Several of our customers run their servers in ordinary rooms: no raised floor, no floor drain, no server-grade air conditioning. I want us to sell them a closed, self-contained row that houses, powers, cools and watches three racks of 19 inch gear to EIA-310, with 42 units free in each. Plan on 8 kW of servers in total and up to 1,360 kg of gear in any one rack. Air into the servers stays between 18 and 27 °C. Losing any one cooling unit, fan or backup power unit mustn't stop them. Batteries must hold for 5 minutes, and if all cooling goes, room air has to keep the servers alive. A failed backup power unit comes out without tools while the servers run.

The space is 3.4 m long, 1.6 m deep and 2.75 m high, reached by a goods door 0.9 m wide, on floors up to 10 mm out of level. Everything enters from above: a 208 V, 125 A feed and 12 mm copper refrigerant lines from outdoor condensers, at up to 42 bar. Keep at least 400 mm of height above the racks for cables, hidden from the aisle; whatever hides them takes a 100 N push. Staff get in by card, see the row's state without opening it, and need doors that open at least 105 degrees.

We'll build 300 rows a year and I want each to cost us under $35,000. We're a sheet-metal cabinet shop. The paint oven takes nothing longer than 2.2 m, and there's no money for press tools or moulds.

## Design

**What the row has to survive**

The servers give off 8 kW. Ten fans of 80 W add 0.8 kW, the UPS units about 0.4 kW (5 per cent assumed), and the monitoring gear 0.1 kW: 9.3 kW. At a 15 K rise that needs 9300 / (1.2 × 1005 × 15) = 0.514 m³/s, and one cooler must manage it alone. A full rack weighs 1,360 kg plus about 200 kg for its cabinet. That is 390 kg on each of four levelled feet. If one foot stands clear of the floor, two diagonal feet take 780 kg each.

**Six cabinets in 3.4 m**

1. *Power gear gets its own cabinet.* It fills 24 units. Spread over the three server racks, it would leave 102 of the 126 units asked for. The fourth 600 mm cabinet also has the touchscreen.

2. *Two narrow coolers, one at each end.* One large cooler fails the one-unit-out rule. Two 600 mm coolers make the row 3,600 mm long, over the limit. Coolers of 300 mm give 300 + 4 × 600 + 300 = 3,000 mm.

3. *Six separate frames.* A single 3 m frame fits neither the oven nor the goods door. Each cabinet rolls on castors, stands on feet and is joined to its neighbour by four M8 bolts.

**A closed loop of air in 1,400 mm of depth**

4. *Air circulates inside shut doors.* Perforated doors would leave the heat to a room that can't remove it. Fans blow cold air into the space in front of the servers; it returns behind them. Rails up to 740 mm apart leave 149.5 mm of open depth between rail face and post, at front and rear. Less the struts, that is 149.5 × 1,692 mm = 0.25 m², so all the air from one cooler passes at 2 m/s. Foam baffles and blanking panels stop short cuts.

5. *Five 200 mm fans a cooler, each with a gravity flap.* With one stopped, the others move 129 l/s each against a free-air rating of 260. The flap stops air returning through the dead fan.

6. *Room air as the last resort.* Each wide cabinet has a roof fan fed from the UPS and a flap in its floor. With one of the four out, the others need 171 l/s each for the same 9.3 kW and 15 K.

**Refrigerant and water with no drain**

7. *Compressor, V-shaped coil and expansion valve stand in each cooler.* Of the refrigerant circuit, only two 12 mm copper risers leave through the top. With 1 mm walls, 42 bar gives 4.2 × 12 / 2 = 25 MPa of hoop stress, and 34 MPa in the 16 mm suction pipe. Loops in the pipes take the compressor's shaking.

8. *Condensate is pumped up.* A welded pan of 1 mm stainless steel lies under the coil, its cold stubs and the body of the expansion valve. A pump behind a hatch lifts the water out through the top.

**Frames that carry 1,360 kg**

9. *One post and one strut for all six cabinets.* Posts are folded from 2.5 mm S235. Struts are 25 × 60 × 2.5 tube. Twelve M6 screws hold a rack's four rails, 1,112 N each if shared evenly. Each screw sits 179.5 mm from a strut's end: 1,112 × 179.5 / 5,417 mm³ = 37 MPa, against a yield of 235.

10. *Feet and castors screw into 12 mm bolsters* welded between the skirts of the base. The feet are rated at 500 kg, so all four must be screwed down to the floor before a rack is loaded. One can still lose touch later, so feet rated for at least 780 kg must replace them; a thicker stem would mean larger holes in base and bolster. They go down 17 mm, with the stem still right through the bolster.

11. *Rails are 2.5 mm steel* with 126 square holes each. The columns are 465.1 mm apart with 450 mm clear. Forty-two units take 1,866.9 of the 1,872 mm between base and top.

**Doors that seal, open wide and show the servers**

12. *Hidden pivots, 10 mm in from face and edge.* A slotted stay stops every door at 120 degrees. Foam of 12 mm is squeezed into an 8.5 mm gap, 29 per cent.

13. *One bought card handle for all twelve doors.* A quarter turn of its crank lifts a lock bar 37 mm and frees two tongues. Ramps on the tongues pull the door onto its foam.

14. *Rack fronts have 5 mm tempered glass* lapping a 418 × 1,647 mm window by 15 mm all round. Welded 10 mm bars set the squeeze of its rubber. The touchscreen sits in a steel band across the first window.

**Power that can be repaired live**

15. *Two 10 kVA UPS units in parallel*, each with its own battery pack, a breaker on either side and plugs at the rear. They run on slides: open the breakers, unplug, undo two captive screws, pull out 450 mm, press the catches and pull right out. The row draws 20,000 / 208 = 96 A. In the main breaker's 7 × 4 mm busbar tooth that is 3.4 A/mm².

16. *Branch cables lie on the roofs behind 480 mm upstands.* The roof fans stand there too, so they take no rack units.

**Making it without press tools**

- Bases, tops, posts, doors, roofs and panels: laser-cut, folded and welded where needed, powder-coated. The cost aim and the ban on tooling decide this, and the shared post, strut and handle. Folds need reliefs at corners.
- Struts, panel ribs and glazing bars: sawn, drilled where they take screws, welded.
- Rails: turret-punched, because of the number of equal square holes.
- Lock bars, cranks and stays: laser-cut S355, zinc-plated.
- Busbars and earth bars: laser-cut copper, tinned.
- Copper pipes: bent at two diameters, then brazed.
- Bought: glass, handles, castors, feet, fans, flaps, coils, compressors, pumps, UPS units, batteries, slides, breakers, power strips, screen and sensors.

**Order of assembly**

1. Weld and coat each frame; set its rivet nuts; fit castors and feet.
2. Fit rails, power strips, sensors and lights in the racks.
3. In the coolers, hang the duct walls loosely, fit compressor, coil and pan, then shim and tighten. Fit the pump; braze and leak-test the pipes. Add bulkheads, filter, controller, hatch and fans.
4. Fit roofs, roof fans and upstands. Hang the rear doors and all the cooler doors.
5. Roll the cabinets together, level and bolt them.
6. Load and wire the power cabinet, fit blanks, hang the glazed doors.
7. Fit the end walls, charge the circuits and test under load.

**Check against the brief**

- Three racks with 42 free units to EIA-310: met.
- 8 kW with one cooler, fan or UPS out: to be tested. The coil is rated at 10 kW against 9.3, a UPS at 10 kVA. Heat from the compressor and its inverter isn't in the 9.3 yet; if the sum passes 10, the coil must grow.
- Inlet air of 18 to 27 °C: to be tested.
- Room air with all cooling lost: to be tested.
- Five minutes on batteries: to be tested. One pack holds 192 × 9 = 1.7 kWh nominal, and lead-acid gives much less at this rate. With one UPS out it must give 8,000 / 192 = 42 A for the servers alone, and more for the roof fans, monitoring gear and losses; unless the maker's five-minute rating covers all that, a larger pack is needed.
- Space: met, 3,026 × 1,448 × 2,475 mm over anchor screws, handles and upstands.
- Goods door: met, 600 mm.
- 1,360 kg a rack: not met with the present feet, and to be tested with stronger ones. Four levelled feet carry 390 kg each against a rating of 500, but with one clear of the floor two would carry 780.
- Floor 10 mm out: met, 17 mm of travel.
- Feed and pipes from above: met, 96 A of 125 and 12 mm lines.
- 42 bar: not shown. The coil is rated at 45; the compressor, valves, drier and tee need a stated rating, and the suction pipe's stress a check against soft copper.
- UPS change without tools: met, with thumb screws, plugs and finger catches.
- Card entry and a visible display: met.
- Doors: met, 120 degrees for each door with its neighbours shut. Where a rack and a cooler have their hinges side by side, once at the front and once at the rear, the two doors can't both open that far at once. Unless the buyer agrees to this, those cooler doors must change hinge sides.
- Hidden cable height: met, 480 mm, with 12 mm gaps between upstands.
- 100 N push: not shown. At mid-width it gives 69 MPa against DC01's yield of 140, but at a corner nearly twice that. The corner and the foot round its screws must be worked out, and stiffened if weak.
- Oven: met, the longest piece is 1,960 mm. No press tools or moulds: met.
- $35,000: not costed. Shared pieces and bought units serve it, but it must be priced before release.

Weak spots, all still open:

- A cooler's feet are only 260 mm apart under 2 m of cabinet, and the castors it rolls on only 200 mm, so it must be held or kept on its pallet when moved. It needs bolt-on outriggers at front and rear, narrow enough for the goods door, until it is bolted to a rack; a tilt test has to set their width.
- The racks have no cross bracing, to keep the air's way open. They are loaded only once the row is bolted together. How far that row sways sideways with three full racks has to be worked out; if it is too weak, the posts need stiffer corners, which may narrow the air's way.
- The main breaker and the output board are single; a fault in either can stop the row. The buyer has yet to say whether that will do; if not, both must be doubled.

Open points, not yet in the model that follows:

- Foot rating, sideways sway, proof of 42 bar, upstand strength and price: all hold up its release.
- Cooler outriggers: these hold it up too, as the base needs holes for them before it is coated. The cooler doors cover that part of the base, so they must then be hung after step 5, not in step 4.

design.py (build123d, millimetres) builds the pieces and their assembly, and ends with product, the parts list, where each made piece names the folder of its shop programs. Its other words: bodies: what moves as one, the first standing still; joins: how the copies of a body hold; joints: a tree, each at 0 in the pose drawn; stops: copies that meet at the end of a range; loops: pins that close a linkage; cables: drawn only; order: each copy with the way it comes from, and how far; show: about six seconds of the product at work; carries: the load of its use; yearly: how many are made in a year; spec: the ratings, loads, sizes and flows of such a product; tools: tool points with their payload. Part 1 of 3:

FILE: design.py
"""Row-based integrated rack module: cooler, power cabinet, three IT racks, cooler."""
from math import atan2, degrees, radians, sqrt, tan

from build123d import *

RACK_W, COOLER_W, DEPTH, HEIGHT = 600, 300, 1400, 2000
DOOR_D, SEAL = 22, 8.5  # a door's depth, and the gap behind it
RACK_X, COOLER_X = (-900, -300, 300, 900), (-1350, 1350)
SKIN, DUCT_T, FRAME_T, BASE_T, HINGE_T, BOLSTER_T = 1.5, 2, 2.5, 3, 5, 12  # sheet and plate
M5_CLEAR, M5_WIDE, M6_CLEAR, M8_CLEAR = 5.5, 6.6, 6.6, 9  # wide where screws stand far apart
NUT_HOLE, NUT_L, SOCKET_HOLE = {5: 7, 6: 9}, {5: 10, 6: 11.2}, 20  # for rivet nuts and for a socket spanner
TOOTHED = {5: (10, 0.6), 6: (11, 0.7)}  # toothed washers to DIN 6797, which earth rails and panels
LUGS = {"Cord lug": (1.5, 3.5), "Branch lug": (6, 5.5), "Earth lug": (10, 6.5), "Feeder lug": (16, 8)}  # mm2 and diameter of earth wires

# Frames
FRAME_Y, SKIRT_Z, FLOOR_Z, HEAD_Z, TOP_Z = DEPTH / 2 - DOOR_D - SEAL, 42, 90, 1962, 1993
CLEAR_H, MID_Z = HEAD_Z - FLOOR_Z, (HEAD_Z + FLOOR_Z) / 2
POST_W, POST_D, POST_FOOT, STRUT_H, STRUT_R = 25, 150, 110, 60, 4
POST_Y, STRUT_L, STRUT_PITCH = FRAME_Y - POST_D / 2, 2 * (FRAME_Y - POST_D), (CLEAR_H - STRUT_H) / 2
STRUT_Z = (MID_Z - STRUT_PITCH, MID_Z, MID_Z + STRUT_PITCH)
FIX_Y, FIX_PITCH, BAYING_Y = 340, 50, 485  # screws for rails, ducts and neighbours
PANEL_L, PANEL_FIX_Y, PANEL_RISE, SKIRT_HOLES = 1080, 440, 15, [(135 * k, 50) for k in (-1, 0, 1)]
RIB, RIB_Y, RIB_L = 20, 500, STRUT_PITCH - STRUT_H - 3  # tubes behind the end panels
PANEL_Z = (STRUT_Z[0] + PANEL_RISE, STRUT_Z[1] - PANEL_RISE, STRUT_Z[2] - PANEL_RISE)
ANCHOR_Y, ANCHOR_Z, SPACER_L = (-465, -415), 73, 7  # screws for a floor anchor
CASTOR_H, WHEEL_D, CASTOR_TRAIL, BOLSTER_Y, BOLSTER_D = 66, 50, 22, FRAME_Y - BASE_T, {RACK_W: 80, COOLER_W: 160}
FOOT_AT, CASTOR_AT = {RACK_W: (265, 648), COOLER_W: (130, 530)}, {RACK_W: (195, 622), COOLER_W: (100, 607)}
FOOT_HEX, FOOT_STEM, FOOT_HOLE, FOOT_PITCH = 32, 65, 14, 1.75
FOOT_DOWN, FOOT_UP = (360 * lift / FOOT_PITCH for lift in (-17, CASTOR_H - FOOT_HEX))
ROOF_W, ROOF_Y, ROOF_LAP = 560, (-320, 620), 30
ROOF_SCREWS = [(x, y) for x in (-265, 265) for y in (-305, 605)]
BRUSH, BRUSH_X, GLAND_AT, GLAND_D = (70, 200), 210, (135, 545), 40.2  # cable entries
UPSTAND_W, UPSTAND_H, UPSTAND_Y, UPSTAND_RIM, UPSTAND_FOOT = 588, 480, 218, 18, 70
UPSTAND_SCREWS, GUSSET_H = [(x, UPSTAND_Y + y) for x in (-265, 265) for y in (18, 58)], 200
VENT, VENT_SIZE, VENT_H, VENT_BORE, VENT_PITCH, EXHAUST_Y, INTAKE_Y = 194, 200, 27, 8, 170, 470, -485  # shutters and emergency air
FLAP_PIN, FLAP_TILT, FLAP_OPEN = (80, 17), 3, 60  # a flap leans on its seat, also when it hangs upright
FLAP_ROOM, FLAP_ROOM_Y = (164, 32), 60  # room for the open flap's shoulders

# Doors: x across, y = 0 on the face, z = 0 at the lower edge; hand is +1 if hinged on the right
DOOR_GAP, DOOR_LIP, OPEN = 4, 18, 120  # the stay stops a door before it meets its shut neighbour
DOOR_T, DOOR_RELIEF, END_T, END_IN, FLOAT = 2, 5, 6, 8, 3  # skin, end bars and the room under the upper hinge
SEAL_W, SEAL_T, SEAL_IN, SEAL_SHIFT = 12, 12, 5.5, 2.5  # the shut door squeezes the foam by 29 per cent
DOOR_Z, HAND = {RACK_W: 72, COOLER_W: 40}, {RACK_W: 1, COOLER_W: -1}
PIVOT_IN, PIN_D, BUSH_D, HINGE_IN, HINGE_W = 10, 8, 10, 2, 44  # hidden pivots at top and bottom
PIN_SEAT, PIN_PULL = PIN_D - 0.05, 10  # the lower pin is pressed into a reamed hole; the upper one is sprung
HINGE_SCREWS = [(-8, 38), (-34, 38)]  # from the pivot
STAY_DOOR, STAY_FRAME, STAY_W, STAY_Z = Vector(-130, 2), Vector(-130, 50), 18, TOP_Z + 2.2  # the stay's pins, from the pivot
SHOULDER_D, SLOT_W, KEYHOLE, WASHER_T, STAY_SPACER, STAY_SHOULDER = 8, 8.3, 14, 1.6, 5, 5
HANDLE_IN, HANDLE_Z, HANDLE_W, HANDLE_UP, HANDLE_DOWN = 39, 1208, 40, 77, 159
HANDLE_SCREWS, LOCK_Z, LEVER_L, LEVER_Y, LIFT = (45, -145), -104, 143, -17, 30
LOCK_Y, LOCK_T, LOCK_W, SQUARE = DOOR_D + SEAL + FRAME_T, 6, 24, 8  # the lock bar lies behind the post's flange
GUIDE_L = 10  # a guide screw's shoulder carries a wave washer, and the lock bar between two nylon washers
BOSS_L = LOCK_Y + LOCK_T + WASHER_T - GUIDE_L - DOOR_T
LATCH_Z, TONGUE, TONGUE_H, NOTCH = (420, 1630), 8, 28, (8, 36)
LEAD_IN, LEAD_ANGLE = 5.5, 15  # the tongues' ramps catch a door that stands 2 off its seal
CRANK_R, CRANK_T, CRANK_Y = 26, 5, LOCK_Y + LOCK_T + 1
STROKE = CRANK_R * sqrt(2)  # the crank turns from 45 degrees below level to 45 above
OVERRUN = 3  # the guide slots run past both ends of the stroke, so that the handle's own stops end it
WINDOW_W, WINDOW_Z, BAND_Z = 418, (290, 1937), (1503, 1694)
GLASS_T, GLASS_LAP, CHANNEL_T, CHANNEL_FREE = 5, 15, 2.5, 3.5  # the channel's walls, squeezed and free
GLAZED_D = GLASS_T + 2 * CHANNEL_T
WINDOW_MID, WINDOW_H, BAND_MID = sum(WINDOW_Z) / 2, WINDOW_Z[1] - WINDOW_Z[0], sum(BAND_Z) / 2
EDGE = GLASS_LAP + CHANNEL_T  # from the window to the outside of the glazing channel
PANES = {"Pane": (WINDOW_Z[0] - EDGE, WINDOW_Z[1] + EDGE), "Lower pane": (WINDOW_Z[0] - EDGE, BAND_Z[0]), "Upper pane": (BAND_Z[1], WINDOW_Z[1] + EDGE)}
RETAINER_W, RETAINER_RIM = 494, 11
BAR_X, BAR_L, BAR_HOLES = (WINDOW_W + GLAZED_D) / 2 + EDGE, 1560, [380 * k for k in range(-2, 3)]  # glazing bars, from the window's middle
RETAINER_SCREWS = [(s * BAR_X, z) for s in (-1, 1) for z in BAR_HOLES]
SCREEN_W, SCREEN_H, SCREEN_CUT, DISPLAY_W, DISPLAY_H = 244, 184, (200, 140), 205, 115
SCREEN_SCREWS = [(x, z) for x in (-112, 112) for z in (-60, 60)]
BADGE, BADGE_AT, NAME_PLATE, NAME_PLATE_AT = (63, 48), (-241, 1964), (68, 24), (236, 1953)
EARTH_IN, EARTH_Y, LUG_T, EARTH_D = 58, 400, 1, LUGS["Earth lug"][1]  # earth screws in the doors and the struts
LOOP_IN, LOOP_Y = (45, 65), 45  # a door's leads hang by its hinge: at the front beside the units' way, at the rear clear of the power strips
LIGHT_Y, LIGHT_L, LIGHT_SCREWS = -615, 460, [(-220, 0), (220, 0)]

# Rack rails to EIA-310
U, UNITS, U_HOLES, COLUMNS, RAIL_CLEAR, SQUARE_HOLE, PANEL_W = 44.45, 42, (6.35, 22.225, 38.1), 465.1, 450, 9.5, 482.6
RAIL_Y, RAIL_W, U_Z = 370, RACK_W / 2 - POST_W - RAIL_CLEAR / 2, MID_Z - UNITS * U / 2
UNIT_W, EAR_T, DAM, SENSOR, SENSOR_AT = 440, 2.5, 25, (26, 20, 50), (256, 1700)
STRIP_L, STRIP_W, BUTTONS, BRACKET_IN = 1750, 44, 1556, 8.5  # power strips
NECK_D, NECK_L, KEY_SLOT, KEY_T = 6.6, 2.7, 7.2, 2  # a strip's buttons, and the keyhole plates that they drop into
UPS_D, BATTERY_D, GATEWAY_D, GATEWAY_U, MAINS_U, OUTPUT_U = 660, 620, 200, 25, 27, 32
POWER_UNITS = [("Battery pack", 1, 3), ("Battery pack", 4, 3), ("UPS", 7, 3), ("UPS", 10, 3), ("Gateway", GATEWAY_U, 1), ("Network switch", GATEWAY_U + 1, 1)]
TRUNK_Z, OVER_Z, ROOF_RUN_Z = 1883, 1975, 2050  # cables pass under the top struts, over U42 and over the roof

# UPS and battery packs run on slides
UPS_W, PLUGS, PLUG_D = 430, {"out": -130, "in": -40, "battery": 120}, 25
SLIDE_T, SLIDE_H, SLIDE_L, SLIDE_OUT, SLIDE_STOP = 12.7, 53, 700, 450, 14
CATCH_X, CATCH_Z, CATCH_ROOT, CATCH_ANGLE = 5.5, 11, 385, 1.8
INNER_SCREWS, OUTER_SCREWS, BRACKET_H, BRACKET_L = (60, 580), (-290, 290), 120, 710
RAIL_SIDE = RAIL_CLEAR / 2 + RAIL_W - FRAME_T
EAR_SCREWS, FERRULE, EAR_TURNS = [(s * COLUMNS / 2, U) for s in (-1, 1)], 12, 9

# Switchboards
BOARD_U, BOARD_D, BRIDGE_Y, BRIDGE_H, BRIDGE_LIP, DIN_SCREW_X, DIN_H = 5, 130, 55, 200, 22, 170, 7.5
POLE, BIG_POLE, WAYS, BUSBAR_T, BUSBAR_Z = 18, 27, 10, 4, -45
WAYS_W = 2 * BIG_POLE + 2 * POLE * (WAYS - 1)
WAY_X = [BIG_POLE - WAYS_W / 2] + [2 * BIG_POLE + POLE * (2 * k + 1) - WAYS_W / 2 for k in range(WAYS - 1)]
TERMINAL_Y, TERMINAL_Z, ENTRY_Z, ENTRY_T = BRIDGE_Y - DIN_H - 20, 41, 72, 17
ENTRY_SCREWS, COVER_SCREWS = [(x, 0) for x in (-200, 200)], [(x, z) for x in (-205, 205) for z in (-80, 80)]
EARTH_BAR_Z, EARTH_BAR_T = -85, 5
EARTH_BAR_HOLES = [28 * (k - 6.5) for k in range(14)]  # the two outer ones hold the bar
BOARDS = {MAINS_U: ["Main breaker", "Surge arrester", *["UPS breaker"] * 3,  # two UPS inputs and the bypass
                    *["Cooler breaker"] * 2, *["Control breaker"] * 3],  # two condensers and a spare way
          OUTPUT_U: ["Bypass switch", *["UPS breaker"] * 2, "Control breaker", *["Breaker"] * 6]}
WAY_LUG = {"Control breaker": "Cord lug", "Breaker": "Branch lug", "Cooler breaker": "Branch lug"}  # all others take a feeder lug
MAINS_D, FEEDER_D, BRANCH_D, CORD_D = 28, 21, 14, 7  # cables of three cores: 35, 16, 6 and 1.5 mm2

# Coolers
SHIM_T, WALL_Y, FLANGE_Y, DUCT_H = 1, FIX_Y - 2 * FIX_PITCH, 325, CLEAR_H - 4  # shims behind the duct's walls take up the frame's error
DUCT_W, DUCT_Y, BULKHEAD_Y, BULKHEAD_Z = COOLER_W - 2 * (POST_W + SHIM_T + DUCT_T), 360, 310, (250, 1160, 1680)
FAN_D, FAN_H, FAN_Z = 190, 70, [770 + 260 * k for k in range(5)]
FILTER_W, FILTER_H, FILTER_T, FILTER_Z, FILTER_SCREW, FILTER_LIP = 230, 1270, 20, 1270, 650, 25
LEDGE_Z, LEDGE_SCREWS = FILTER_Z - FILTER_H / 2, [(x, -18) for x in (-80, 80)]
HATCH, HATCH_Z, HATCH_SCREWS = (170, 360), 380, [(0, z) for z in (-195, 195)]
COIL_Z, COIL_FRONT, COIL_BACK, COIL_SCREWS = 620, -250, 170, [(150, z) for z in (760, 1800)]
PAN_H, PAN_T, PAN_L, PAN_Y, DRAIN_Y, DRAIN_D, SPIGOT_D, SPIGOT_L = 40, 1, 566, -23, -250, 13, 16, 40
PAN_SCREWS = [(y, COIL_Z - 12) for y in (-260, 220)]
WALL_NUTS = PAN_SCREWS + [(y, z) for y in (-FLANGE_Y, FLANGE_Y) for z in BULKHEAD_Z]
COMPRESSOR_Y, MOUNT_H, MOUNTS = -20, 20, [(0, -90), (-78, 45), (78, 45)]
PUMP_Y, PUMP_SCREW_X, CONTROL_Z = -230, 72, 370
CONTROL_SCREWS = [(x, z) for x in (-70, 70) for z in (-160, 160)]
FAN_NUTS = [(a * VENT_PITCH / 2, z + b * VENT_PITCH / 2) for z in FAN_Z for a in (-1, 1) for b in (-1, 1)]
HATCH_NUTS = [(x, HATCH_Z + z) for x, z in HATCH_SCREWS]
FILTER_NUTS = [(0, FILTER_Z + FILTER_SCREW)] + [(x, LEDGE_Z + z) for x, z in LEDGE_SCREWS] + [(x, CONTROL_Z + z) for x, z in CONTROL_SCREWS]
SOCKET, PORT_Z, PORT_L, DOME_Z, SUCTION_Z, DRIER_Z, DRIER_L = 10, 660, 50, 420, 370, 800, 140
RISER_X, RISER_L, GAS_Y, LIQUID_Y, VALVE_Z, CLAMP_Z = 80, 1080, 282, 225, DRIER_Z + DRIER_L - SOCKET, (1200, 1500, 1800)
RISERS, HOSE_AT = [(-RISER_X, GAS_Y), (RISER_X, LIQUID_Y)], (-35, GAS_Y)
PIPE_ENTRY_D, WIRE_ENTRY_Z, WIRE_ENTRY_D = 16, 150, 30
BLEED, BLEED_Z, LAGGING = (60, 10), (250, 270, 290), 9  # cold air for the compressor; foam on the suction pipe
SUPPLY_SENSOR_Z, RETURN_SENSOR_Z, LEAK_Y = 628, 572, 220
LINE_D, SUCTION_D, PIPE_WALL, LOOP = 12, 16, 1, 96
PIPES = {  # outside diameter and corners of the centre line; bends of two diameters. A loop on each side of the compressor takes its shaking
    "Suction pipe": (SUCTION_D, [(0, 130, SUCTION_Z), (0, 200, SUCTION_Z), (LOOP, 200, SUCTION_Z), (LOOP, -150, SUCTION_Z), (LOOP, -150, SUCTION_Z + LOOP),
                                 (LOOP, GAS_Y, SUCTION_Z + LOOP), (0, GAS_Y, SUCTION_Z + LOOP), (0, GAS_Y, PORT_Z), (0, COIL_BACK + PORT_L, PORT_Z)]),
    "Discharge pipe": (LINE_D, [(0, COMPRESSOR_Y, DOME_Z - SOCKET), (0, COMPRESSOR_Y, 500), (-RISER_X, COMPRESSOR_Y, 500), (-RISER_X, -170, 500),
                                (-RISER_X, -170, DOME_Z), (*RISERS[0], DOME_Z), (*RISERS[0], VALVE_Z + SOCKET)]),
    "Liquid pipe": (LINE_D, [(RISER_X, COIL_BACK + SOCKET, PORT_Z), (*RISERS[1], PORT_Z), (*RISERS[1], DRIER_Z - 70 + SOCKET)])}

UP = (Align.CENTER, Align.CENTER, Align.MIN)
BACK, FORE = (Align.CENTER, Align.MIN, Align.CENTER), (Align.CENTER, Align.MAX, Align.CENTER)
OUT = (Align.MIN, Align.MIN, Align.CENTER)
SIDES = (-1, 1)


# ---------------------------------------------------------------- features
def folded(plane, corners, t, length):
    """Sheet bent round the corners, inside radius t. It lies to the left of the line."""
    turns = [(Vector(b) - Vector(a)).cross(Vector(c) - Vector(b)).Z for a, b, c in zip(corners, corners[1:], corners[2:])]
    with BuildPart() as sheet:
        with BuildSketch(plane):
            with BuildLine():
                FilletPolyline(*corners, radius=[2 * t if turn > 0 else t for turn in turns])
                offset(amount=t, side=Side.LEFT)
            make_face()
        extrude(amount=length / 2, both=True)
    return sheet.part


def channel(w, h, lip=0):
    """Corners of a channel on y = 0, with lips turned inward (or outward, if negative)."""
    corners = [(-w / 2, h), (-w / 2, 0), (w / 2, 0), (w / 2, h)]
    return [(-w / 2 + lip, h), *corners, (w / 2 - lip, h)] if lip else corners


def tray(w, l, h, t):
    """A sheet on z = 0 with four walls."""
    with BuildPart() as pan:
        add(folded(Plane.XZ, channel(w, h), t, l - 4 * t))
        add(folded(Plane.YZ, channel(l, h), t, w - 4 * t))  # the weld beads that shut the four corners are left out
    return pan.part


def pierce(part, plane, points, d, depth=4 * FRAME_T):
    """Round holes on a plane, or windows if d is a pair of sizes."""
    with BuildPart() as pierced:
        add(part)
        with BuildSketch(plane):
            with Locations(*points):
                RectangleRounded(*d, 3) if isinstance(d, tuple) else Circle(d / 2)
        extrude(amount=depth, both=True, mode=Mode.SUBTRACT)
    return pierced.part


def square(pitch, x=0, y=0):
    return [(x + a * pitch / 2, y + b * pitch / 2) for a in SIDES for b in SIDES]


def facing(point, way):
    """A place whose z points along way."""
    return Plane(origin=point, z_dir=way).location


def plate(w, h, t, r=2):
    """An upright plate from y = 0 to t."""
    with BuildPart() as flat:
        with BuildSketch(Plane.XZ):
            RectangleRounded(w, h, r)
        extrude(amount=-t)
    return flat.part


def turned(*steps):
    """A body of revolution about z, from (diameter, from, to) steps; negative diameters are bores."""
    with BuildPart() as body:
        for d, low, high in steps:
            with Locations((0, 0, low)):
                Cylinder(abs(d) / 2, high - low, align=UP, mode=Mode.ADD if d > 0 else Mode.SUBTRACT)
    return body.part


# ---------------------------------------------------------------- frames
def pivot_x(w):
    return HAND[w] * (w / 2 - DOOR_GAP - PIVOT_IN)


def corners_of(x, y):
    return [(a * x, b * y) for a in SIDES for b in SIDES]


def base(w):
    """Its floor is z = 0; the skirts hang down, and the stems of the feet rise through it."""
    return pierce(tray(w, 2 * FRAME_Y, FLOOR_Z - SKIRT_Z, BASE_T).rotate(Axis.Y, 180), Plane.XY, corners_of(*FOOT_AT[w]), FOOT_HOLE)


def make_rack_base():
    part = pierce(pierce(base(RACK_W), Plane.XY, [(0, INTAKE_Y)], VENT), Plane.XY, [(0, INTAKE_Y + FLAP_ROOM_Y)], FLAP_ROOM)
    part = pierce(part, Plane.XZ.offset(FRAME_Y), [(x, z - FLOOR_Z) for x, z in SKIRT_HOLES], M6_CLEAR)
    return pierce(part, Plane.XY, square(VENT_PITCH, 0, INTAKE_Y), NUT_HOLE[5])


def make_cooler_base():
    part = pierce(base(COOLER_W), Plane.XY, [(x, COMPRESSOR_Y + y) for x, y in MOUNTS], M6_CLEAR)
    part = pierce(part, Plane.XY, [(s * PUMP_SCREW_X, PUMP_Y) for s in SIDES], NUT_HOLE[5])
    return pierce(part, Plane.YZ, [(y, ANCHOR_Z - FLOOR_Z) for y in ANCHOR_Y], NUT_HOLE[6], COOLER_W)


def from_pivot(w, x, y):
    """A place by the front door; x runs toward its hinge side."""
    return Vector(pivot_x(w) + HAND[w] * x, PIVOT_IN - DEPTH / 2 + y)


def top_nuts(w):
    return [from_pivot(w, x, y) * s for s in SIDES for x, y in (*HINGE_SCREWS, (STAY_FRAME.X, STAY_FRAME.Y))]


def top(w):
    """Its upper face is z = 0; it takes a hinge and a stay at two corners."""
    return pierce(tray(w, 2 * FRAME_Y, TOP_Z - HEAD_Z, FRAME_T).rotate(Axis.Y, 180), Plane.XY, top_nuts(w), NUT_HOLE[6])


def make_rack_top():
    opening = (ROOF_W - 2 * ROOF_LAP, ROOF_Y[1] - ROOF_Y[0] - 2 * ROOF_LAP)
    part = pierce(top(RACK_W), Plane.XY, [(0, sum(ROOF_Y) / 2)], opening)
    part = pierce(part, Plane.XY, [(x, LIGHT_Y + y) for x, y in LIGHT_SCREWS], M5_CLEAR)
    return pierce(part, Plane.XY, ROOF_SCREWS + UPSTAND_SCREWS, NUT_HOLE[6])


def make_cooler_top():
    return pierce(top(COOLER_W), Plane.XY, [*RISERS, HOSE_AT], PIPE_ENTRY_D)


def make_post():
    """The web lies on x = 0; two flanges and the foot point to -x. All three are welded to the base."""
    with BuildPart() as post:
        add(folded(Plane.XY.rotated((0, 0, 90)), channel(POST_D, POST_W), FRAME_T, CLEAR_H))
        with Locations((0, 0, -CLEAR_H / 2)):
            Box(POST_W, POST_FOOT, 2 * FRAME_T, align=UP, mode=Mode.SUBTRACT)
        add(folded(Plane.XZ, [(-POST_W, -CLEAR_H / 2), (0, -CLEAR_H / 2), (0, 0)], FRAME_T, POST_FOOT))
        with Locations(*[(0, s * (POST_FOOT + FRAME_T) / 2, -CLEAR_H / 2) for s in SIDES]):
            Box(POST_W, FRAME_T, 3 * FRAME_T, align=UP, mode=Mode.SUBTRACT)  # bend reliefs
        with Locations(*[(-POST_W, 0, z + STROKE - MID_Z) for z in LATCH_Z]):
            Box(2 * NOTCH[0], 2 * POST_D, NOTCH[1], mode=Mode.SUBTRACT)  # the lock bar's tongues pass here
    return post.part


def strut_holes():
    """Places (y, z) of the holes for rivet nuts in the inner wall (rails and duct walls) and the outer wall, and of the baying holes."""
    return ([(s * (FIX_Y - k * FIX_PITCH), 0) for s in SIDES for k in range(3)],
            [(s * PANEL_FIX_Y, PANEL_RISE) for s in SIDES], [(s * BAYING_Y, PANEL_RISE) for s in SIDES])

def make_strut():
    inner, outer, baying = strut_holes()
    with BuildPart() as tube:
        with BuildSketch(Plane.XZ):
            RectangleRounded(POST_W, STRUT_H, STRUT_R)
            offset(amount=-FRAME_T, mode=Mode.SUBTRACT)
        extrude(amount=STRUT_L / 2, both=True)
    part = pierce(tube.part, Plane.YZ.offset(-POST_W / 2), inner, NUT_HOLE[6])
    part = pierce(part, Plane.YZ.offset(POST_W / 2), outer, NUT_HOLE[6])
    part = pierce(part, Plane.XY.offset(STRUT_H / 2), [(0, s * EARTH_Y) for s in SIDES], NUT_HOLE[5])
    part = pierce(part, Plane.YZ.offset(-POST_W / 2), baying, SOCKET_HOLE)
    return pierce(part, Plane.YZ.offset(POST_W / 2), baying, M8_CLEAR)


def make_bolster(w):
    """Carries two feet and two castors on M12 threads."""
    with BuildPart() as bolster:
        with BuildSketch():
            RectangleRounded(w - 2 * BASE_T, BOLSTER_D[w], 4, align=(Align.CENTER, Align.MIN))
            with Locations(*[(s * x, BOLSTER_Y - y) for s in SIDES for x, y in (FOOT_AT[w], CASTOR_AT[w])]):
                Circle(6, mode=Mode.SUBTRACT)
        extrude(amount=BOLSTER_T)
    return bolster.part


def make_roof():
    with BuildPart() as roof:
        with BuildSketch():
            with Locations((0, sum(ROOF_Y) / 2)):
                RectangleRounded(ROOF_W, ROOF_Y[1] - ROOF_Y[0], 5)
            with Locations(*[(s * BRUSH_X, EXHAUST_Y) for s in SIDES]):
                RectangleRounded(*BRUSH, 3, mode=Mode.SUBTRACT)
            for points, d in ((ROOF_SCREWS + UPSTAND_SCREWS, M6_CLEAR), (square(VENT_PITCH, 0, EXHAUST_Y), M5_CLEAR), ([(0, EXHAUST_Y)], FAN_D), ([GLAND_AT], GLAND_D)):
                with Locations(*points):
                    Circle(d / 2, mode=Mode.SUBTRACT)
        extrude(amount=SKIN)
    return roof.part


def make_upstand():
    """Low down, the side rims widen into gussets that are welded to the foot."""
    with BuildPart() as wall:
        add(folded(Plane.XY.offset(UPSTAND_H / 2), channel(UPSTAND_W, UPSTAND_FOOT), DUCT_T, UPSTAND_H - 4 * DUCT_T))
        with BuildSketch(Plane.YZ):
            Polygon((UPSTAND_FOOT, 20), (UPSTAND_FOOT, UPSTAND_H), (UPSTAND_RIM, UPSTAND_H), (UPSTAND_RIM, GUSSET_H), align=None)
        extrude(amount=UPSTAND_W, both=True, mode=Mode.SUBTRACT)
        add(folded(Plane.YZ, [(UPSTAND_RIM, UPSTAND_H), (0, UPSTAND_H), (0, 0), (UPSTAND_FOOT, 0)], DUCT_T, UPSTAND_W - 4 * DUCT_T))
    return pierce(wall.part, Plane.XY, [(x, y - UPSTAND_Y) for x, y in UPSTAND_SCREWS], M6_CLEAR)


def make_end_panel():
    with BuildPart() as panel:
        with BuildSketch(Plane.YZ):
            RectangleRounded(PANEL_L, 2 * STRUT_PITCH, 3)
            with Locations(*[(0, k * (STRUT_PITCH - 12)) for k in (-1, 0, 1)]):
                RectangleRounded(PANEL_L + 120, 24, 3)  # ears that lie on the posts
            with Locations(*[(s * PANEL_FIX_Y, z - MID_Z) for s in SIDES for z in PANEL_Z]):
                Circle(M6_CLEAR / 2, mode=Mode.SUBTRACT)
        extrude(amount=SKIN)
    return panel.part


def make_panel_rib():
    """It keeps an edge of the end panel flat. It stands on a strut, and carries the panel while its screws are out."""
    with BuildPart() as tube:
        with BuildSketch():
            RectangleRounded(RIB, RIB, 2 * SKIN)
            offset(amount=-SKIN, mode=Mode.SUBTRACT)
        extrude(amount=RIB_L)
    return tube.part


def make_dam(w, h, length):
    """A foam bar along z that shuts a gap between the cold and the hot side."""
    with BuildPart() as dam:
        Box(w, h, length)
    return dam.part


def make_side_dam():
    return make_dam(POST_W + 2 * SHIM_T, DAM, STRUT_PITCH - STRUT_H)


def make_top_dam(w):
    """Signal cables pass at its ends."""
    return make_dam(DAM, TOP_Z - FRAME_T - HEAD_Z, w - 20)


# ---------------------------------------------------------------- doors
def make_door(w):
    wide, high, hand = w - 2 * DOOR_GAP, HEIGHT - DOOR_Z[w], HAND[w]
    with BuildPart() as door:
        add(folded(Plane.XY.offset(high / 2), channel(wide, DOOR_D, DOOR_LIP), DOOR_T, high))
        with Locations(*[(hand * wide / 2, DOOR_D / 2, z) for z in (0, high - FLOAT)]):
            Box(2 * DOOR_RELIEF, DOOR_D, 2 * END_IN, mode=Mode.SUBTRACT)  # room for the hinges
            with Locations((0, DOOR_D / 2, 0)):
                Box(2 * DOOR_LIP + 2, 2 * DOOR_RELIEF, 2 * END_IN, mode=Mode.SUBTRACT)
    x, z = -hand * (w / 2 - HANDLE_IN), HANDLE_Z - DOOR_Z[w]
    part = pierce(door.part, Plane.XZ, [(x, z)], 22.5)
    part = pierce(part, Plane.XZ, [(x, z + LOCK_Z)], (25, 50))
    return pierce(part, Plane.XZ, [(x, z + up) for up in HANDLE_SCREWS], M5_CLEAR)


def make_glazed_door():
    return pierce(make_door(RACK_W), Plane.XZ, [(0, WINDOW_MID - DOOR_Z[RACK_W])], (WINDOW_W, WINDOW_H))


def make_end_bar(w):
    """It shuts an end of the door and backs the seal. Below it takes a bush and the earth screw, above the spring pin and the stay."""
    wide = w - 2 * DOOR_GAP
    with BuildPart() as bar:
        with BuildSketch():
            with Locations((0, DOOR_T)):
                RectangleRounded(wide - 2 * DOOR_T - 1, DOOR_D - 2 * DOOR_T - 0.5, 2.5, align=(Align.CENTER, Align.MIN))
                Rectangle(wide - 2 * DOOR_LIP - 1, DOOR_D - DOOR_T, align=(Align.CENTER, Align.MIN))
            for x, y, d in ((0, 0, BUSH_D), (-EARTH_IN, 0, 5), (STAY_DOOR.X, STAY_DOOR.Y, 6)):
                with Locations((pivot_x(w) + HAND[w] * x, PIVOT_IN + y)):
                    Circle(d / 2, mode=Mode.SUBTRACT)
        extrude(amount=END_T)
    return bar.part


def make_door_seal(w):
    """Foam tape on the lips and end bars, at its free thickness. It reaches only 2 past the pivot, so that the swing doesn't crush it."""
    with BuildPart() as seal:
        with BuildSketch(Plane.XZ):
            wide, high = w - 2 * (DOOR_GAP + SEAL_IN), HEIGHT - DOOR_Z[w] - 2 * END_IN - FLOAT
            Rectangle(wide, high)
            Rectangle(wide - 2 * SEAL_W, high - 2 * SEAL_W, mode=Mode.SUBTRACT)
        extrude(amount=-SEAL_T)
    return seal.part


def make_hinge_plate(reach, bore, screws=()):
    """The pin is at the origin. The neck lies to one side, clear of the open door's edge."""
    with BuildPart() as hinge:
        with BuildSketch():
            Circle(7)
            Polygon((2, 0), (2, reach), (-HINGE_W, reach), (-HINGE_W, 7), (-7, 0), align=None)
            Circle(bore / 2, mode=Mode.SUBTRACT)
            for point in screws:
                with Locations(point):
                    Circle(M6_CLEAR / 2, mode=Mode.SUBTRACT)
        extrude(amount=HINGE_T / 2, both=True)
    return hinge.part


def make_lower_hinge():
    return make_hinge_plate(DOOR_D + SEAL - PIVOT_IN, PIN_SEAT)


def make_upper_hinge():
    return make_hinge_plate(HINGE_SCREWS[1][1] + 11, BUSH_D, HINGE_SCREWS)


def make_pin_housing():
    """It hangs under the upper end bar, z = 0, and its nose stands in the bar's bore. The spring lies inside."""
    with BuildPart() as housing:
        with BuildSketch():
            with Locations((-EARTH_IN / 2, 0)):
                SlotCenterToCenter(EARTH_IN, 12)
            with Locations((-EARTH_IN, 0)):
                Circle(M5_CLEAR / 2, mode=Mode.SUBTRACT)
        extrude(amount=-3)
        add(turned((14, -60, 0), (BUSH_D - 0.1, 0, END_T)))
        Cylinder(PIN_D / 2 + 0.05, 120, mode=Mode.SUBTRACT)
        with Locations((-PIN_D, 0, -38 - PIN_PULL / 2)):
            Box(2 * PIN_D, 4.2, PIN_PULL + 4, mode=Mode.SUBTRACT)  # slot for the lever
    return housing.part


def make_spring_pin():
    """A finger pulls its lever down, and the open door tips out and lifts off its lower pin."""
    with BuildPart() as pin:
        add(turned((PIN_D, -45, END_T + FLOAT + 1 + HINGE_T)))
        with Locations((-15, 0, -38)):
            Cylinder(2, 30, rotation=(0, 90, 0))
    return pin.part


def make_stay():
    """It turns on the door's pin, at the origin. The far end of its slot stops the open door; with the door square, it lifts off by its keyhole."""
    shut, free, out = ((STAY_FRAME - STAY_DOOR.rotate(Axis.Z, angle)).length for angle in (0, 90, OPEN))
    with BuildPart() as stay:
        with BuildSketch():
            with Locations((0, out / 2 + 2)):
                SlotCenterToCenter(out + 4, STAY_W, rotation=90)
            with Locations((0, free)):
                Circle(KEYHOLE / 2 + 5)
                Circle(KEYHOLE / 2, mode=Mode.SUBTRACT)
            Circle(SLOT_W / 2, mode=Mode.SUBTRACT)
            with Locations((0, (shut - 10 + out) / 2)):
                SlotCenterToCenter(out - shut + 10, SLOT_W, rotation=90, mode=Mode.SUBTRACT)
        extrude(amount=FRAME_T)
    return stay.part


def make_lock_bar(hand=0):
    """Shut, with the spindle at the origin and the post toward -x. It rises by its stroke to free the door. Hand 0 is the blank."""
    low, high = (z - HANDLE_Z for z in LATCH_Z)
    with BuildPart() as bar:
        with BuildSketch(Plane.XZ):
            with Locations((0, (low - STROKE + high) / 2)):
                RectangleRounded(LOCK_W, high - low + STROKE + TONGUE_H + 10, 3)
            with Locations((LOCK_W, -STROKE / 2)):
                RectangleRounded(LOCK_W + 6, STROKE + 70, 3)  # it passes round the spindle
            with Locations((9 - LOCK_W, -STROKE / 2)):
                RectangleRounded(2 * LOCK_W, STROKE + 22, 3, mode=Mode.SUBTRACT)
            with Locations(((CRANK_R + STROKE / 2) / 2, -STROKE / 2)):
                SlotCenterToCenter(CRANK_R - STROKE / 2 + 1, SLOT_W, mode=Mode.SUBTRACT)  # for the crank pin
            for z in (low, high):
                with Locations((-(LOCK_W + TONGUE) / 2, z)):
                    Rectangle(TONGUE, TONGUE_H)
                with Locations((0, z - STROKE / 2)):
                    SlotCenterToCenter(STROKE + 2 * OVERRUN, SLOT_W, rotation=90, mode=Mode.SUBTRACT)  # for a guide screw
        extrude(amount=LOCK_T / 2, both=True)
        if hand:  # ramps on the face toward the door
            with BuildSketch(Plane.YZ.offset(-LOCK_W / 2)):
                face, run = -hand * LOCK_T / 2, LEAD_IN / tan(radians(LEAD_ANGLE))
                with Locations(*[(face, z - TONGUE_H / 2) for z in (low, high)]):
                    Polygon(*[(0, 0), (hand * LEAD_IN, 0), (0, run)][::hand], align=None)
            extrude(amount=-2 * TONGUE, mode=Mode.SUBTRACT)
    return bar.part


def make_crank():
    """It sits on the spindle's square; its arm points 45 degrees down."""
    with BuildPart() as crank:
        with BuildSketch():
            with Locations(Rot(0, 0, -45) * Pos(CRANK_R / 2, 0)):
                SlotCenterToCenter(CRANK_R, 22)
            Rectangle(SQUARE + 0.2, SQUARE + 0.2, mode=Mode.SUBTRACT)
            with Locations((STROKE / 2, -STROKE / 2)):
                Circle(PIN_SEAT / 2, mode=Mode.SUBTRACT)
        extrude(amount=CRANK_T / 2, both=True)
    return crank.part


def make_glazing_bar():
    """It holds the pane sideways. The retainer is screwed down on it, which sets the squeeze of the glazing channel."""
    with BuildPart() as bar:
        Box(GLAZED_D, GLAZED_D, BAR_L, align=BACK)
    return pierce(bar.part, Plane.XZ, [(0, z) for z in BAR_HOLES], 5, GLAZED_D)


def make_retainer():
    """A frame on y = 0 that presses the glazing channel. Its lower flange carries the pane; the side rims stiffen it."""
    high = WINDOW_H + 2 * EDGE + 2 * DOOR_T
    with BuildPart() as retainer:
        add(folded(Plane(origin=(0, DOOR_T, 0), x_dir=(0, 0, 1), z_dir=(1, 0, 0)), channel(high, RETAINER_RIM), DOOR_T, WINDOW_W + 2 * GLASS_LAP))
        Box(RETAINER_W, 4 * DOOR_T, high - 4 * DOOR_T, mode=Mode.SUBTRACT)
        add(folded(Plane.XY, channel(RETAINER_W, RETAINER_RIM), DOOR_T, high - 4 * DOOR_T))
    part = pierce(retainer.part, Plane.XZ, [(0, 0)], (WINDOW_W, WINDOW_H))
    return pierce(part, Plane.XZ, RETAINER_SCREWS, M5_WIDE)


def make_screen_band():
    """Its wings are spot-welded behind the door."""
    wide, high = WINDOW_W + 2 * GLASS_LAP, BAND_Z[1] - BAND_Z[0]
    with BuildPart() as band:
        add(folded(Plane(origin=(0, 0, 0), x_dir=(0, 0, 1), z_dir=(-1, 0, 0)), channel(high, 14), SKIN, wide))
        with Locations(*[(x, 0, z) for x, z in corners_of(wide / 2, high / 2)]):
            Box(2 * GLASS_LAP + 4, 30, 10, mode=Mode.SUBTRACT)
    part = pierce(band.part, Plane.XZ, [(0, 0)], SCREEN_CUT)
    return pierce(part, Plane.XZ, SCREEN_SCREWS, M5_CLEAR)


def make_badge(size):
    return plate(*size, SKIN)


def make_pane(name):
    low, high = PANES[name]
    return plate(WINDOW_W + 2 * GLASS_LAP, high - low - 2 * CHANNEL_T, GLASS_T, 1).moved(Pos(0, CHANNEL_T, 0))


def make_glazing_channel(name):
    low, high = PANES[name]
    with BuildPart() as rubber:
        add(plate(WINDOW_W + 2 * EDGE, high - low, GLASS_T + 2 * CHANNEL_FREE).moved(Pos(0, CHANNEL_T - CHANNEL_FREE, 0)))
        add(make_pane(name), mode=Mode.SUBTRACT)
        Box(WINDOW_W + 2, 3 * GLAZED_D, high - low - (2 * EDGE - 2 if name == "Pane" else 16), mode=Mode.SUBTRACT)
    return rubber.part


def make_screen():
    with BuildPart() as screen:
        add(plate(SCREEN_W, SCREEN_H, -10, 4))
        chamfer(screen.faces().sort_by(Axis.Y)[0].edges(), 1.5)
        Box(SCREEN_CUT[0] - 2, 35, SCREEN_CUT[1] - 2, align=BACK)
        add(make_display(room=1), mode=Mode.SUBTRACT)
    part = pierce(screen.part, Plane.XZ.offset(10), [(80, -72)], 4, 1)  # status lamp
    return pierce(part, Plane.XZ, SCREEN_SCREWS, 5, 9.2)


def make_display(room=0):
    return plate(DISPLAY_W + 2 * room, DISPLAY_H + 2 * room, 2, 1).moved(Pos(0, -10, 6))


# The swing handle's spindle is the y axis; the door's face is y = 0.
def upright_slot(top_z, bottom_z, w, y, h, r):
    """A bar with round ends that stands h out from y, its face rounded by r."""
    with BuildPart() as bar:
        with BuildSketch(Plane.XZ.offset(-y)):
            with Locations((0, (top_z + bottom_z) / 2)):
                SlotOverall(top_z - bottom_z, w, rotation=90)
        extrude(amount=h)
        if r:
            fillet(bar.faces().sort_by(Axis.Y)[0].edges(), r)
    return bar.part


def make_handle_housing():
    with BuildPart() as housing:
        add(upright_slot(HANDLE_UP, -HANDLE_DOWN, HANDLE_W, 0, 12, 5))
        add(upright_slot(HANDLE_UP - 3, 18, 32, -2, 21, 7))  # card reader
        add(upright_slot(13, -LEVER_L - 1, 26, -10, 5, 0), mode=Mode.SUBTRACT)
        add(turned((30, 3, 13)).rotate(Axis.X, 90), mode=Mode.SUBTRACT)
        add(turned((22, -DOOR_D, 0)).rotate(Axis.X, 90))
        with Locations((0, 0, LOCK_Z)):
            Box(23, 18, 46, align=BACK)  # lock and its actuator
    part = pierce(housing.part, Plane.XZ, [(0, 0)], 12.2, 30)
    return pierce(part, Plane.XZ, [(0, z) for z in HANDLE_SCREWS], 5, 9.2)


def make_handle_spindle():
    with BuildPart() as spindle:
        add(turned((12, -CRANK_Y, 20), (16, -CRANK_Y, -DOOR_D - 0.1), (16, 3.1, 5)).rotate(Axis.X, 90))
        with Locations((0, CRANK_Y, 0)):
            Box(SQUARE, CRANK_T - 0.3, SQUARE, align=BACK)
        with Locations((0, LEVER_Y, 0)):
            Cylinder(2, 22, rotation=(0, 90, 0))  # the lever's pin
    return pierce(spindle.part, Plane.XZ.offset(-CRANK_Y - CRANK_T), [(0, 0)], 5, 13)


def make_key_cylinder():
    with BuildPart() as cylinder:
        with BuildSketch(Plane.XZ.offset(14)):
            with Locations((0, LOCK_Z - 7)):
                Circle(8.5)
            with Locations((0, LOCK_Z + 3)):
                SlotOverall(28, 10, rotation=90)
        extrude(amount=10)
        with Locations((0, -24, LOCK_Z - 7)):
            Box(2, 8, 9, mode=Mode.SUBTRACT)  # keyway
    return cylinder.part


def make_handle_lever():
    with BuildPart() as lever:
        add(upright_slot(12, -LEVER_L, 24, -10.2, 12.8, 3))
        with Locations((0, -10, -1)):
            Box(12.4, 23, 21, mode=Mode.SUBTRACT)
        with Locations((0, LEVER_Y, 0)):
            Cylinder(2.1, 22.4, rotation=(0, 90, 0), mode=Mode.SUBTRACT)
        with Locations(*[(0, -23, -30 - 9 * k) for k in range(6)]):
            Box(12, 2, 4, mode=Mode.SUBTRACT)  # grip
        add(make_key_cylinder(), mode=Mode.SUBTRACT)
        with Locations((0, -24, LOCK_Z - 7)):
            Box(2, 8, 9, mode=Mode.SUBTRACT)
    return lever.part


# ---------------------------------------------------------------- racks
def level(first, n):
    """The height of the middle of n units from unit number first."""
    return U_Z + U * (first - 1 + n / 2)


def rail_holes():
    """Heights of the square holes, of the holes for the struts and of those for slide brackets."""
    return ([U * (k - UNITS / 2) + z for k in range(UNITS) for z in U_HOLES], [z - MID_Z for z in STRUT_Z],
            [U * (k + 1.5 - UNITS / 2) for k in range(0, UNITS, 3)])


def make_rail():
    squares, fixings, brackets = rail_holes()
    with BuildPart() as rail:
        add(folded(Plane.XY, [(0, 0), (RAIL_W, 0), (RAIL_W, RAIL_W)], FRAME_T, CLEAR_H - 1))
        with BuildSketch(Plane.XZ):
            with Locations(*[((COLUMNS - RAIL_CLEAR) / 2, z) for z in squares]):
                Rectangle(SQUARE_HOLE, SQUARE_HOLE)
        extrude(amount=-FRAME_T, mode=Mode.SUBTRACT)
    part = pierce(rail.part, Plane.YZ.offset(RAIL_W), [(RAIL_Y - FIX_Y, z) for z in fixings], M6_CLEAR)
    return pierce(part, Plane.YZ.offset(RAIL_W), [(RAIL_Y - FIX_Y, z) for z in brackets], NUT_HOLE[6])


def make_slide_bracket():
    """A hat section that brings a slide in from the rails, which lie on x = 0."""
    reach, web = RAIL_SIDE - UPS_W / 2 - SLIDE_T - FRAME_T, FIX_Y - 18
    half = [(0, BRACKET_L / 2), (0, web), (-reach, web)]
    part = folded(Plane.XY, [(x, -y) for x, y in half] + half[::-1], FRAME_T, BRACKET_H)
    part = pierce(part, Plane.YZ, [(s * FIX_Y, STRUT_Z[0] - level(1, 3)) for s in SIDES], 13)  # room for a rail's screws
    part = pierce(part, Plane.YZ.offset(-reach), [(y, 0) for y in OUTER_SCREWS], 5)
    return pierce(part, Plane.YZ, [(s * FIX_Y, 0) for s in SIDES], M6_CLEAR)


# A slide lies on the unit's flank, x = 0, behind the face of the front rail, y = 0. Its rows of balls are drawn as part of the inner member
def make_slide_outer():
    with BuildPart() as outer:
        for x, w, h, mode in ((2, SLIDE_T - 2, SLIDE_H, Mode.ADD), (3.5, SLIDE_T - 5, SLIDE_H - 4, Mode.SUBTRACT), (0, 4, SLIDE_H - 12.8, Mode.SUBTRACT)):
            with Locations((x, 4, 0)):
                Box(w, SLIDE_L, h, align=OUT, mode=mode)
        with Locations((CATCH_X + 1, SLIDE_STOP - 8, CATCH_Z)):
            Box(SLIDE_T - CATCH_X - 1, 8, 8, align=OUT)  # stop
    return pierce(outer.part, Plane.YZ.offset(SLIDE_T), [(RAIL_Y + y, 0) for y in OUTER_SCREWS], M5_CLEAR)

def make_slide_inner():
    with BuildPart() as inner:
        for x, w, h, mode in ((0, 9, SLIDE_H - 13, Mode.ADD), (3.6, 5.4, SLIDE_H - 4.2, Mode.ADD), (2, 7, SLIDE_H - 19, Mode.SUBTRACT)):
            with Locations((x, 0, 0)):
                Box(w, BATTERY_D, h, align=OUT, mode=mode)
        with Locations((0, CATCH_ROOT - 12, CATCH_Z)):
            Box(CATCH_X, 12, 8, align=OUT)  # seat of the catch
    return pierce(inner.part, Plane.YZ, [(y, 0) for y in INNER_SCREWS], M5_CLEAR)


def make_slide_catch():
    """A leaf spring whose barb meets the stop. A finger presses it in, and the unit comes right out."""
    barb, root, face = SLIDE_STOP + SLIDE_OUT, CATCH_ROOT - 12, CATCH_X + 0.8
    with BuildPart() as catch:
        with BuildSketch(Plane.XY.offset(CATCH_Z)):
            Polygon((CATCH_X, root), (face, root), (face, barb), (face + 2.2, barb), (face, barb + 10), (CATCH_X, barb + 10), align=None)
        extrude(amount=4, both=True)
    return catch.part


def make_strip_bracket():
    with BuildPart() as bracket:
        with BuildSketch(Plane.YZ):
            Rectangle(POST_D - 2 * FRAME_T, 70)
            with Locations((0, 7)):
                SlotOverall(14 + NECK_D, KEY_SLOT, rotation=90, mode=Mode.SUBTRACT)
            with Locations((0, 14)):
                Circle(6.5, mode=Mode.SUBTRACT)
        extrude(amount=KEY_T)
    return bracket.part


def make_power_strip():
    with BuildPart() as strip:
        Box(STRIP_W, STRIP_W, STRIP_L, align=(Align.MAX, Align.CENTER, Align.CENTER))
        with Locations(*[(-STRIP_W, 0, 60 * k - 560) for k in range(18)]):
            Box(32, 24.25, 16.3, mode=Mode.SUBTRACT)  # C13 outlets
        with Locations(*[(-STRIP_W, 0, 60 * k + 560) for k in range(3)]):
            Box(32, 29, 21, mode=Mode.SUBTRACT)  # C19 outlets
        for s in SIDES:
            add(turned((NECK_D, 0, 3), (12, NECK_L, 5)).moved(facing((0, 0, s * BUTTONS / 2), (1, 0, 0))))
    return strip.part


def ear_holes(n):
    return [(a * COLUMNS / 2, b * (n * U / 2 - U_HOLES[2 if n > 3 else 0])) for a in SIDES for b in SIDES]


def make_rack_unit(n, deep, wide=UNIT_W):
    """A unit of n U to EIA-310; its ears lie on the rails at y = 0."""
    with BuildPart() as unit:
        add(plate(PANEL_W, n * U - 0.8, -EAR_T))
        Box(wide, deep, n * U - 2.85, align=BACK)
        with Locations((0, -EAR_T, 0)):
            Box(UNIT_W - 60, 10, n * U - 12, align=FORE)
    return pierce(unit.part, Plane.XZ, ear_holes(n), 7)


def make_sliding_unit(deep, plugs):
    """A 3U unit with handles, two ferrules that keep its screws, and connectors at the rear."""
    with BuildPart() as unit:
        add(make_rack_unit(3, deep, UPS_W))
        with Locations(*[(s * 205, -EAR_T, 0) for s in SIDES]):
            Box(10, 35, 100, align=FORE)
            Box(10, 25, 80, align=FORE, mode=Mode.SUBTRACT)
        with Locations(*[(x, deep, 0) for x in plugs]):
            Box(50, PLUG_D, 40, align=BACK)  # a socket with its plug
        with Locations(*[facing((x, -EAR_T, z), (0, -1, 0)) for x, z in EAR_SCREWS]):
            Cylinder(6, FERRULE, align=UP)
    part = pierce(pierce(unit.part, Plane.XZ, EAR_SCREWS, 7, EAR_TURNS + 1), Plane.XZ, EAR_SCREWS, 6, 2 * FERRULE)
    for s in SIDES:
        part = pierce(part, Plane.YZ.offset(s * UPS_W / 2), [(y, 0) for y in INNER_SCREWS], 5)
    return part


def make_ear_screw():
    """Its thread is run through the ferrule's, which then keeps it by its neck."""
    neck = FERRULE + EAR_T
    return turned((16, 0, 10), (4.6, -neck, 0), (6, -neck - EAR_TURNS, -neck))


def make_blank():
    barb = FRAME_T + 0.4  # behind the coated rail
    with BuildPart() as blank:
        Box(PANEL_W, 12, 6 * U - 0.8, align=FORE)
        Box(PANEL_W - 3, 10, 6 * U - 3.8, align=FORE, mode=Mode.SUBTRACT)
        for x, z in ear_holes(6):
            for s in SIDES:
                with BuildSketch(Plane.YZ.offset(x)):
                    with Locations((0, z)):
                        Polygon(*[(y, s * r) for y, r in ((-10, 3.5), (6, 3.5), (6, 4.2), (barb, 5.25), (barb, 4.7), (-10, 4.7))][::s], align=None)
                extrude(amount=3, both=True)  # snap hooks
    return blank.part


def make_board_case():
    high, wall = BOARD_U * U - 4, UNIT_W
    back = Plane(origin=(0, BOARD_D, 0), x_dir=(1, 0, 0), z_dir=(0, 0, -1))
    with BuildPart() as case:
        add(folded(back, channel(wall, BOARD_D, (wall - PANEL_W) / 2), SKIN, high - 4 * SKIN))
        add(folded(Plane(origin=back.origin, x_dir=(0, 0, 1), z_dir=(1, 0, 0)), channel(high, BOARD_D + SKIN), SKIN, wall - 4 * SKIN))
    part = pierce(case.part, Plane.XZ, ear_holes(BOARD_U), 7)
    part = pierce(part, Plane.XZ.offset(-BOARD_D), [(0, ENTRY_Z)], (WAYS_W, 36))
    return pierce(part, Plane.XZ.offset(-BOARD_D), [(x, ENTRY_Z + z) for x, z in ENTRY_SCREWS], NUT_HOLE[5])


def make_board_bridge():
    """It is spot-welded between the case's sides. Its web carries the breakers and the earth bar, its lips the cover; wires pass by two windows."""
    web = Plane.XZ.offset(-BRIDGE_Y)
    back = Plane(origin=(0, BRIDGE_Y + FRAME_T, 0), x_dir=(1, 0, 0), z_dir=(0, 0, -1))
    part = folded(back, channel(UNIT_W - 2 * SKIN, BRIDGE_Y + FRAME_T + SKIN, BRIDGE_LIP), FRAME_T, BRIDGE_H)
    part = pierce(pierce(part, web, [(0, 60)], (WAYS_W, 60)), web, [(0, -47)], (WAYS_W, 35))
    part = pierce(part, web, [(s * DIN_SCREW_X, 0) for s in SIDES] + [(s * EARTH_BAR_HOLES[0], EARTH_BAR_Z) for s in SIDES], 5)
    part = pierce(part, web, [(x, EARTH_BAR_Z) for x in EARTH_BAR_HOLES[1:-1]], M5_CLEAR)
    return pierce(part, Plane.XZ, COVER_SCREWS, 5)


def make_board_front():
    part = pierce(plate(UNIT_W, BOARD_U * U - 0.8, SKIN), Plane.XZ, [(0, 0)], (WAYS_W + 4, 48))
    return pierce(part, Plane.XZ, COVER_SCREWS, M5_WIDE)


def make_cable_entry():
    frame = make_lugged_box((WAYS_W + 10, 48, ENTRY_T), (UNIT_W - 20, 20), ENTRY_SCREWS).rotate(Axis.X, -90)
    return pierce(frame, Plane.XZ, [(x, 0) for x in WAY_X], MAINS_D, ENTRY_T)  # the rubber inserts that grip each cable are left out


def make_din_rail():
    """Top-hat rail 35 x 7.5 to EN 60715; its back is y = 0."""
    with BuildPart() as rail:
        Box(WAYS_W + 6, DIN_H, 27, align=FORE)
        with Locations((0, 1 - DIN_H, 0)):
            Box(WAYS_W + 6, 1, 35, align=FORE)
        with Locations((0, -1, 0)):
            Box(PANEL_W, DIN_H, 25, align=FORE, mode=Mode.SUBTRACT)
    return pierce(rail.part, Plane.XZ, [(s * DIN_SCREW_X, 0) for s in SIDES], M5_CLEAR)


def make_breaker(pole=POLE):
    """Two poles; y = 0 is the face of the rail."""
    with BuildPart() as breaker:
        with Locations((0, 5, 0)):
            Box(2 * pole - 0.2, 49, 2 * TERMINAL_Z, align=FORE)
            Box(2 * pole - 0.2, 67, 45, align=FORE)
            Box(2 * pole - 6, 77, 8, align=FORE)  # toggle
        Box(2 * pole, 1, 35, align=BACK, mode=Mode.SUBTRACT)
        Box(2 * pole, 5, 34, align=BACK, mode=Mode.SUBTRACT)
        with Locations(*[(x * pole / 2, -20, z * TERMINAL_Z) for x in SIDES for z in SIDES]):
            Box(pole - 10, 15, 24, mode=Mode.SUBTRACT)  # terminals
    return breaker.part


def make_busbar():
    """A comb that feeds one pole of each breaker."""
    with BuildPart() as comb:
        with BuildSketch(Plane.XZ):
            with Locations((WAY_X[0] - 3.5, 0)):
                Rectangle(WAY_X[-1] - WAY_X[0] + 7, 12, align=(Align.MIN, Align.MAX))
            with Locations(*[(x, 0) for x in WAY_X]):
                Rectangle(7, 16, align=(Align.CENTER, Align.MIN))
        extrude(amount=BUSBAR_T / 2, both=True)
    return comb.part


def comb_place(s):
    return Pos(s * POLE / 2, s * (15 - BUSBAR_T) / 2, 0)


def make_busbar_cover():
    """It is pushed on both combs, up to the breakers. Barbs on its walls snap over the combs' backs, between the teeth."""
    play, barb, rim = 0.2, 0.7, -0.5 - BUSBAR_Z - TERMINAL_Z
    with BuildPart() as cover:
        with Locations((0, 0, -14)):
            Box(WAYS_W, 19, 14 + rim, align=UP)
        with Locations(*[comb_place(s) * Pos((WAY_X[0] + WAY_X[-1]) / 2, 0, -12) for s in SIDES]):
            Box(WAY_X[-1] - WAY_X[0] + 8, BUSBAR_T + 2 * play, 20, align=UP, mode=Mode.SUBTRACT)
        for s in SIDES:
            wall = BUSBAR_T / 2 + play
            with BuildSketch(*[Plane(comb_place(s) * Plane.YZ.offset(x + POLE).location) for x in (WAY_X[1], WAY_X[-3])]):
                Polygon(*[(s * wall, play), (s * wall, rim), (s * (wall - barb), play)][::s], align=None)
            extrude(amount=6, both=True)
    return cover.part


def make_earth_bar():
    part = pierce(plate(2 * EARTH_BAR_HOLES[-1] + 20, 15, -EARTH_BAR_T), Plane.XZ, [(x, 0) for x in EARTH_BAR_HOLES[1:-1]], 5)
    return pierce(part, Plane.XZ, [(s * EARTH_BAR_HOLES[0], 0) for s in SIDES], M5_WIDE)


def make_air_sensor():
    """Its magnet lies on y = 0."""
    return plate(SENSOR[0], SENSOR[2], SENSOR[1])


# ---------------------------------------------------------------- coolers
def make_duct_wall():
    """From x = 0 to its thickness, about the middle of the frame's height."""
    holes = (([(s * WALL_Y, z) for s in SIDES for z in STRUT_Z], M6_CLEAR), (COIL_SCREWS + [(y, z) for _, y in RISERS for z in CLAMP_Z], M5_WIDE),
             (WALL_NUTS, NUT_HOLE[5]))
    with BuildPart() as wall:
        with BuildSketch(Plane.YZ):
            RectangleRounded(2 * DUCT_Y, DUCT_H, 2)
            for points, d in holes:
                with Locations(*[(y, z - MID_Z) for y, z in points]):
                    Circle(d / 2, mode=Mode.SUBTRACT)
        extrude(amount=DUCT_T)
    return wall.part


def make_shim():
    """Its slot drops over a wall's screw once the coil and the pan are in."""
    return pierce(plate(50, 50, SHIM_T), Plane.XZ, [(0, -20)], (M8_CLEAR, 48))


def bulkhead():
    """A channel across the duct; its flanges point to +y."""
    part = folded(Plane.XY, channel(DUCT_W, DUCT_Y - BULKHEAD_Y + DUCT_T), DUCT_T, DUCT_H)
    part = pierce(part, Plane.YZ, [(FLANGE_Y - BULKHEAD_Y + DUCT_T, z - MID_Z) for z in BULKHEAD_Z], M5_WIDE, DUCT_W)
    return pierce(part, Plane.XZ, [(0, WIRE_ENTRY_Z - MID_Z)], WIRE_ENTRY_D)


def make_fan_panel():
    part = pierce(bulkhead(), Plane.XZ, [(0, z - MID_Z) for z in FAN_Z], FAN_D)
    part = pierce(part, Plane.XZ, [(0, HATCH_Z - MID_Z)], HATCH)
    return pierce(part, Plane.XZ, [(x, z - MID_Z) for x, z in FAN_NUTS + HATCH_NUTS], NUT_HOLE[5])
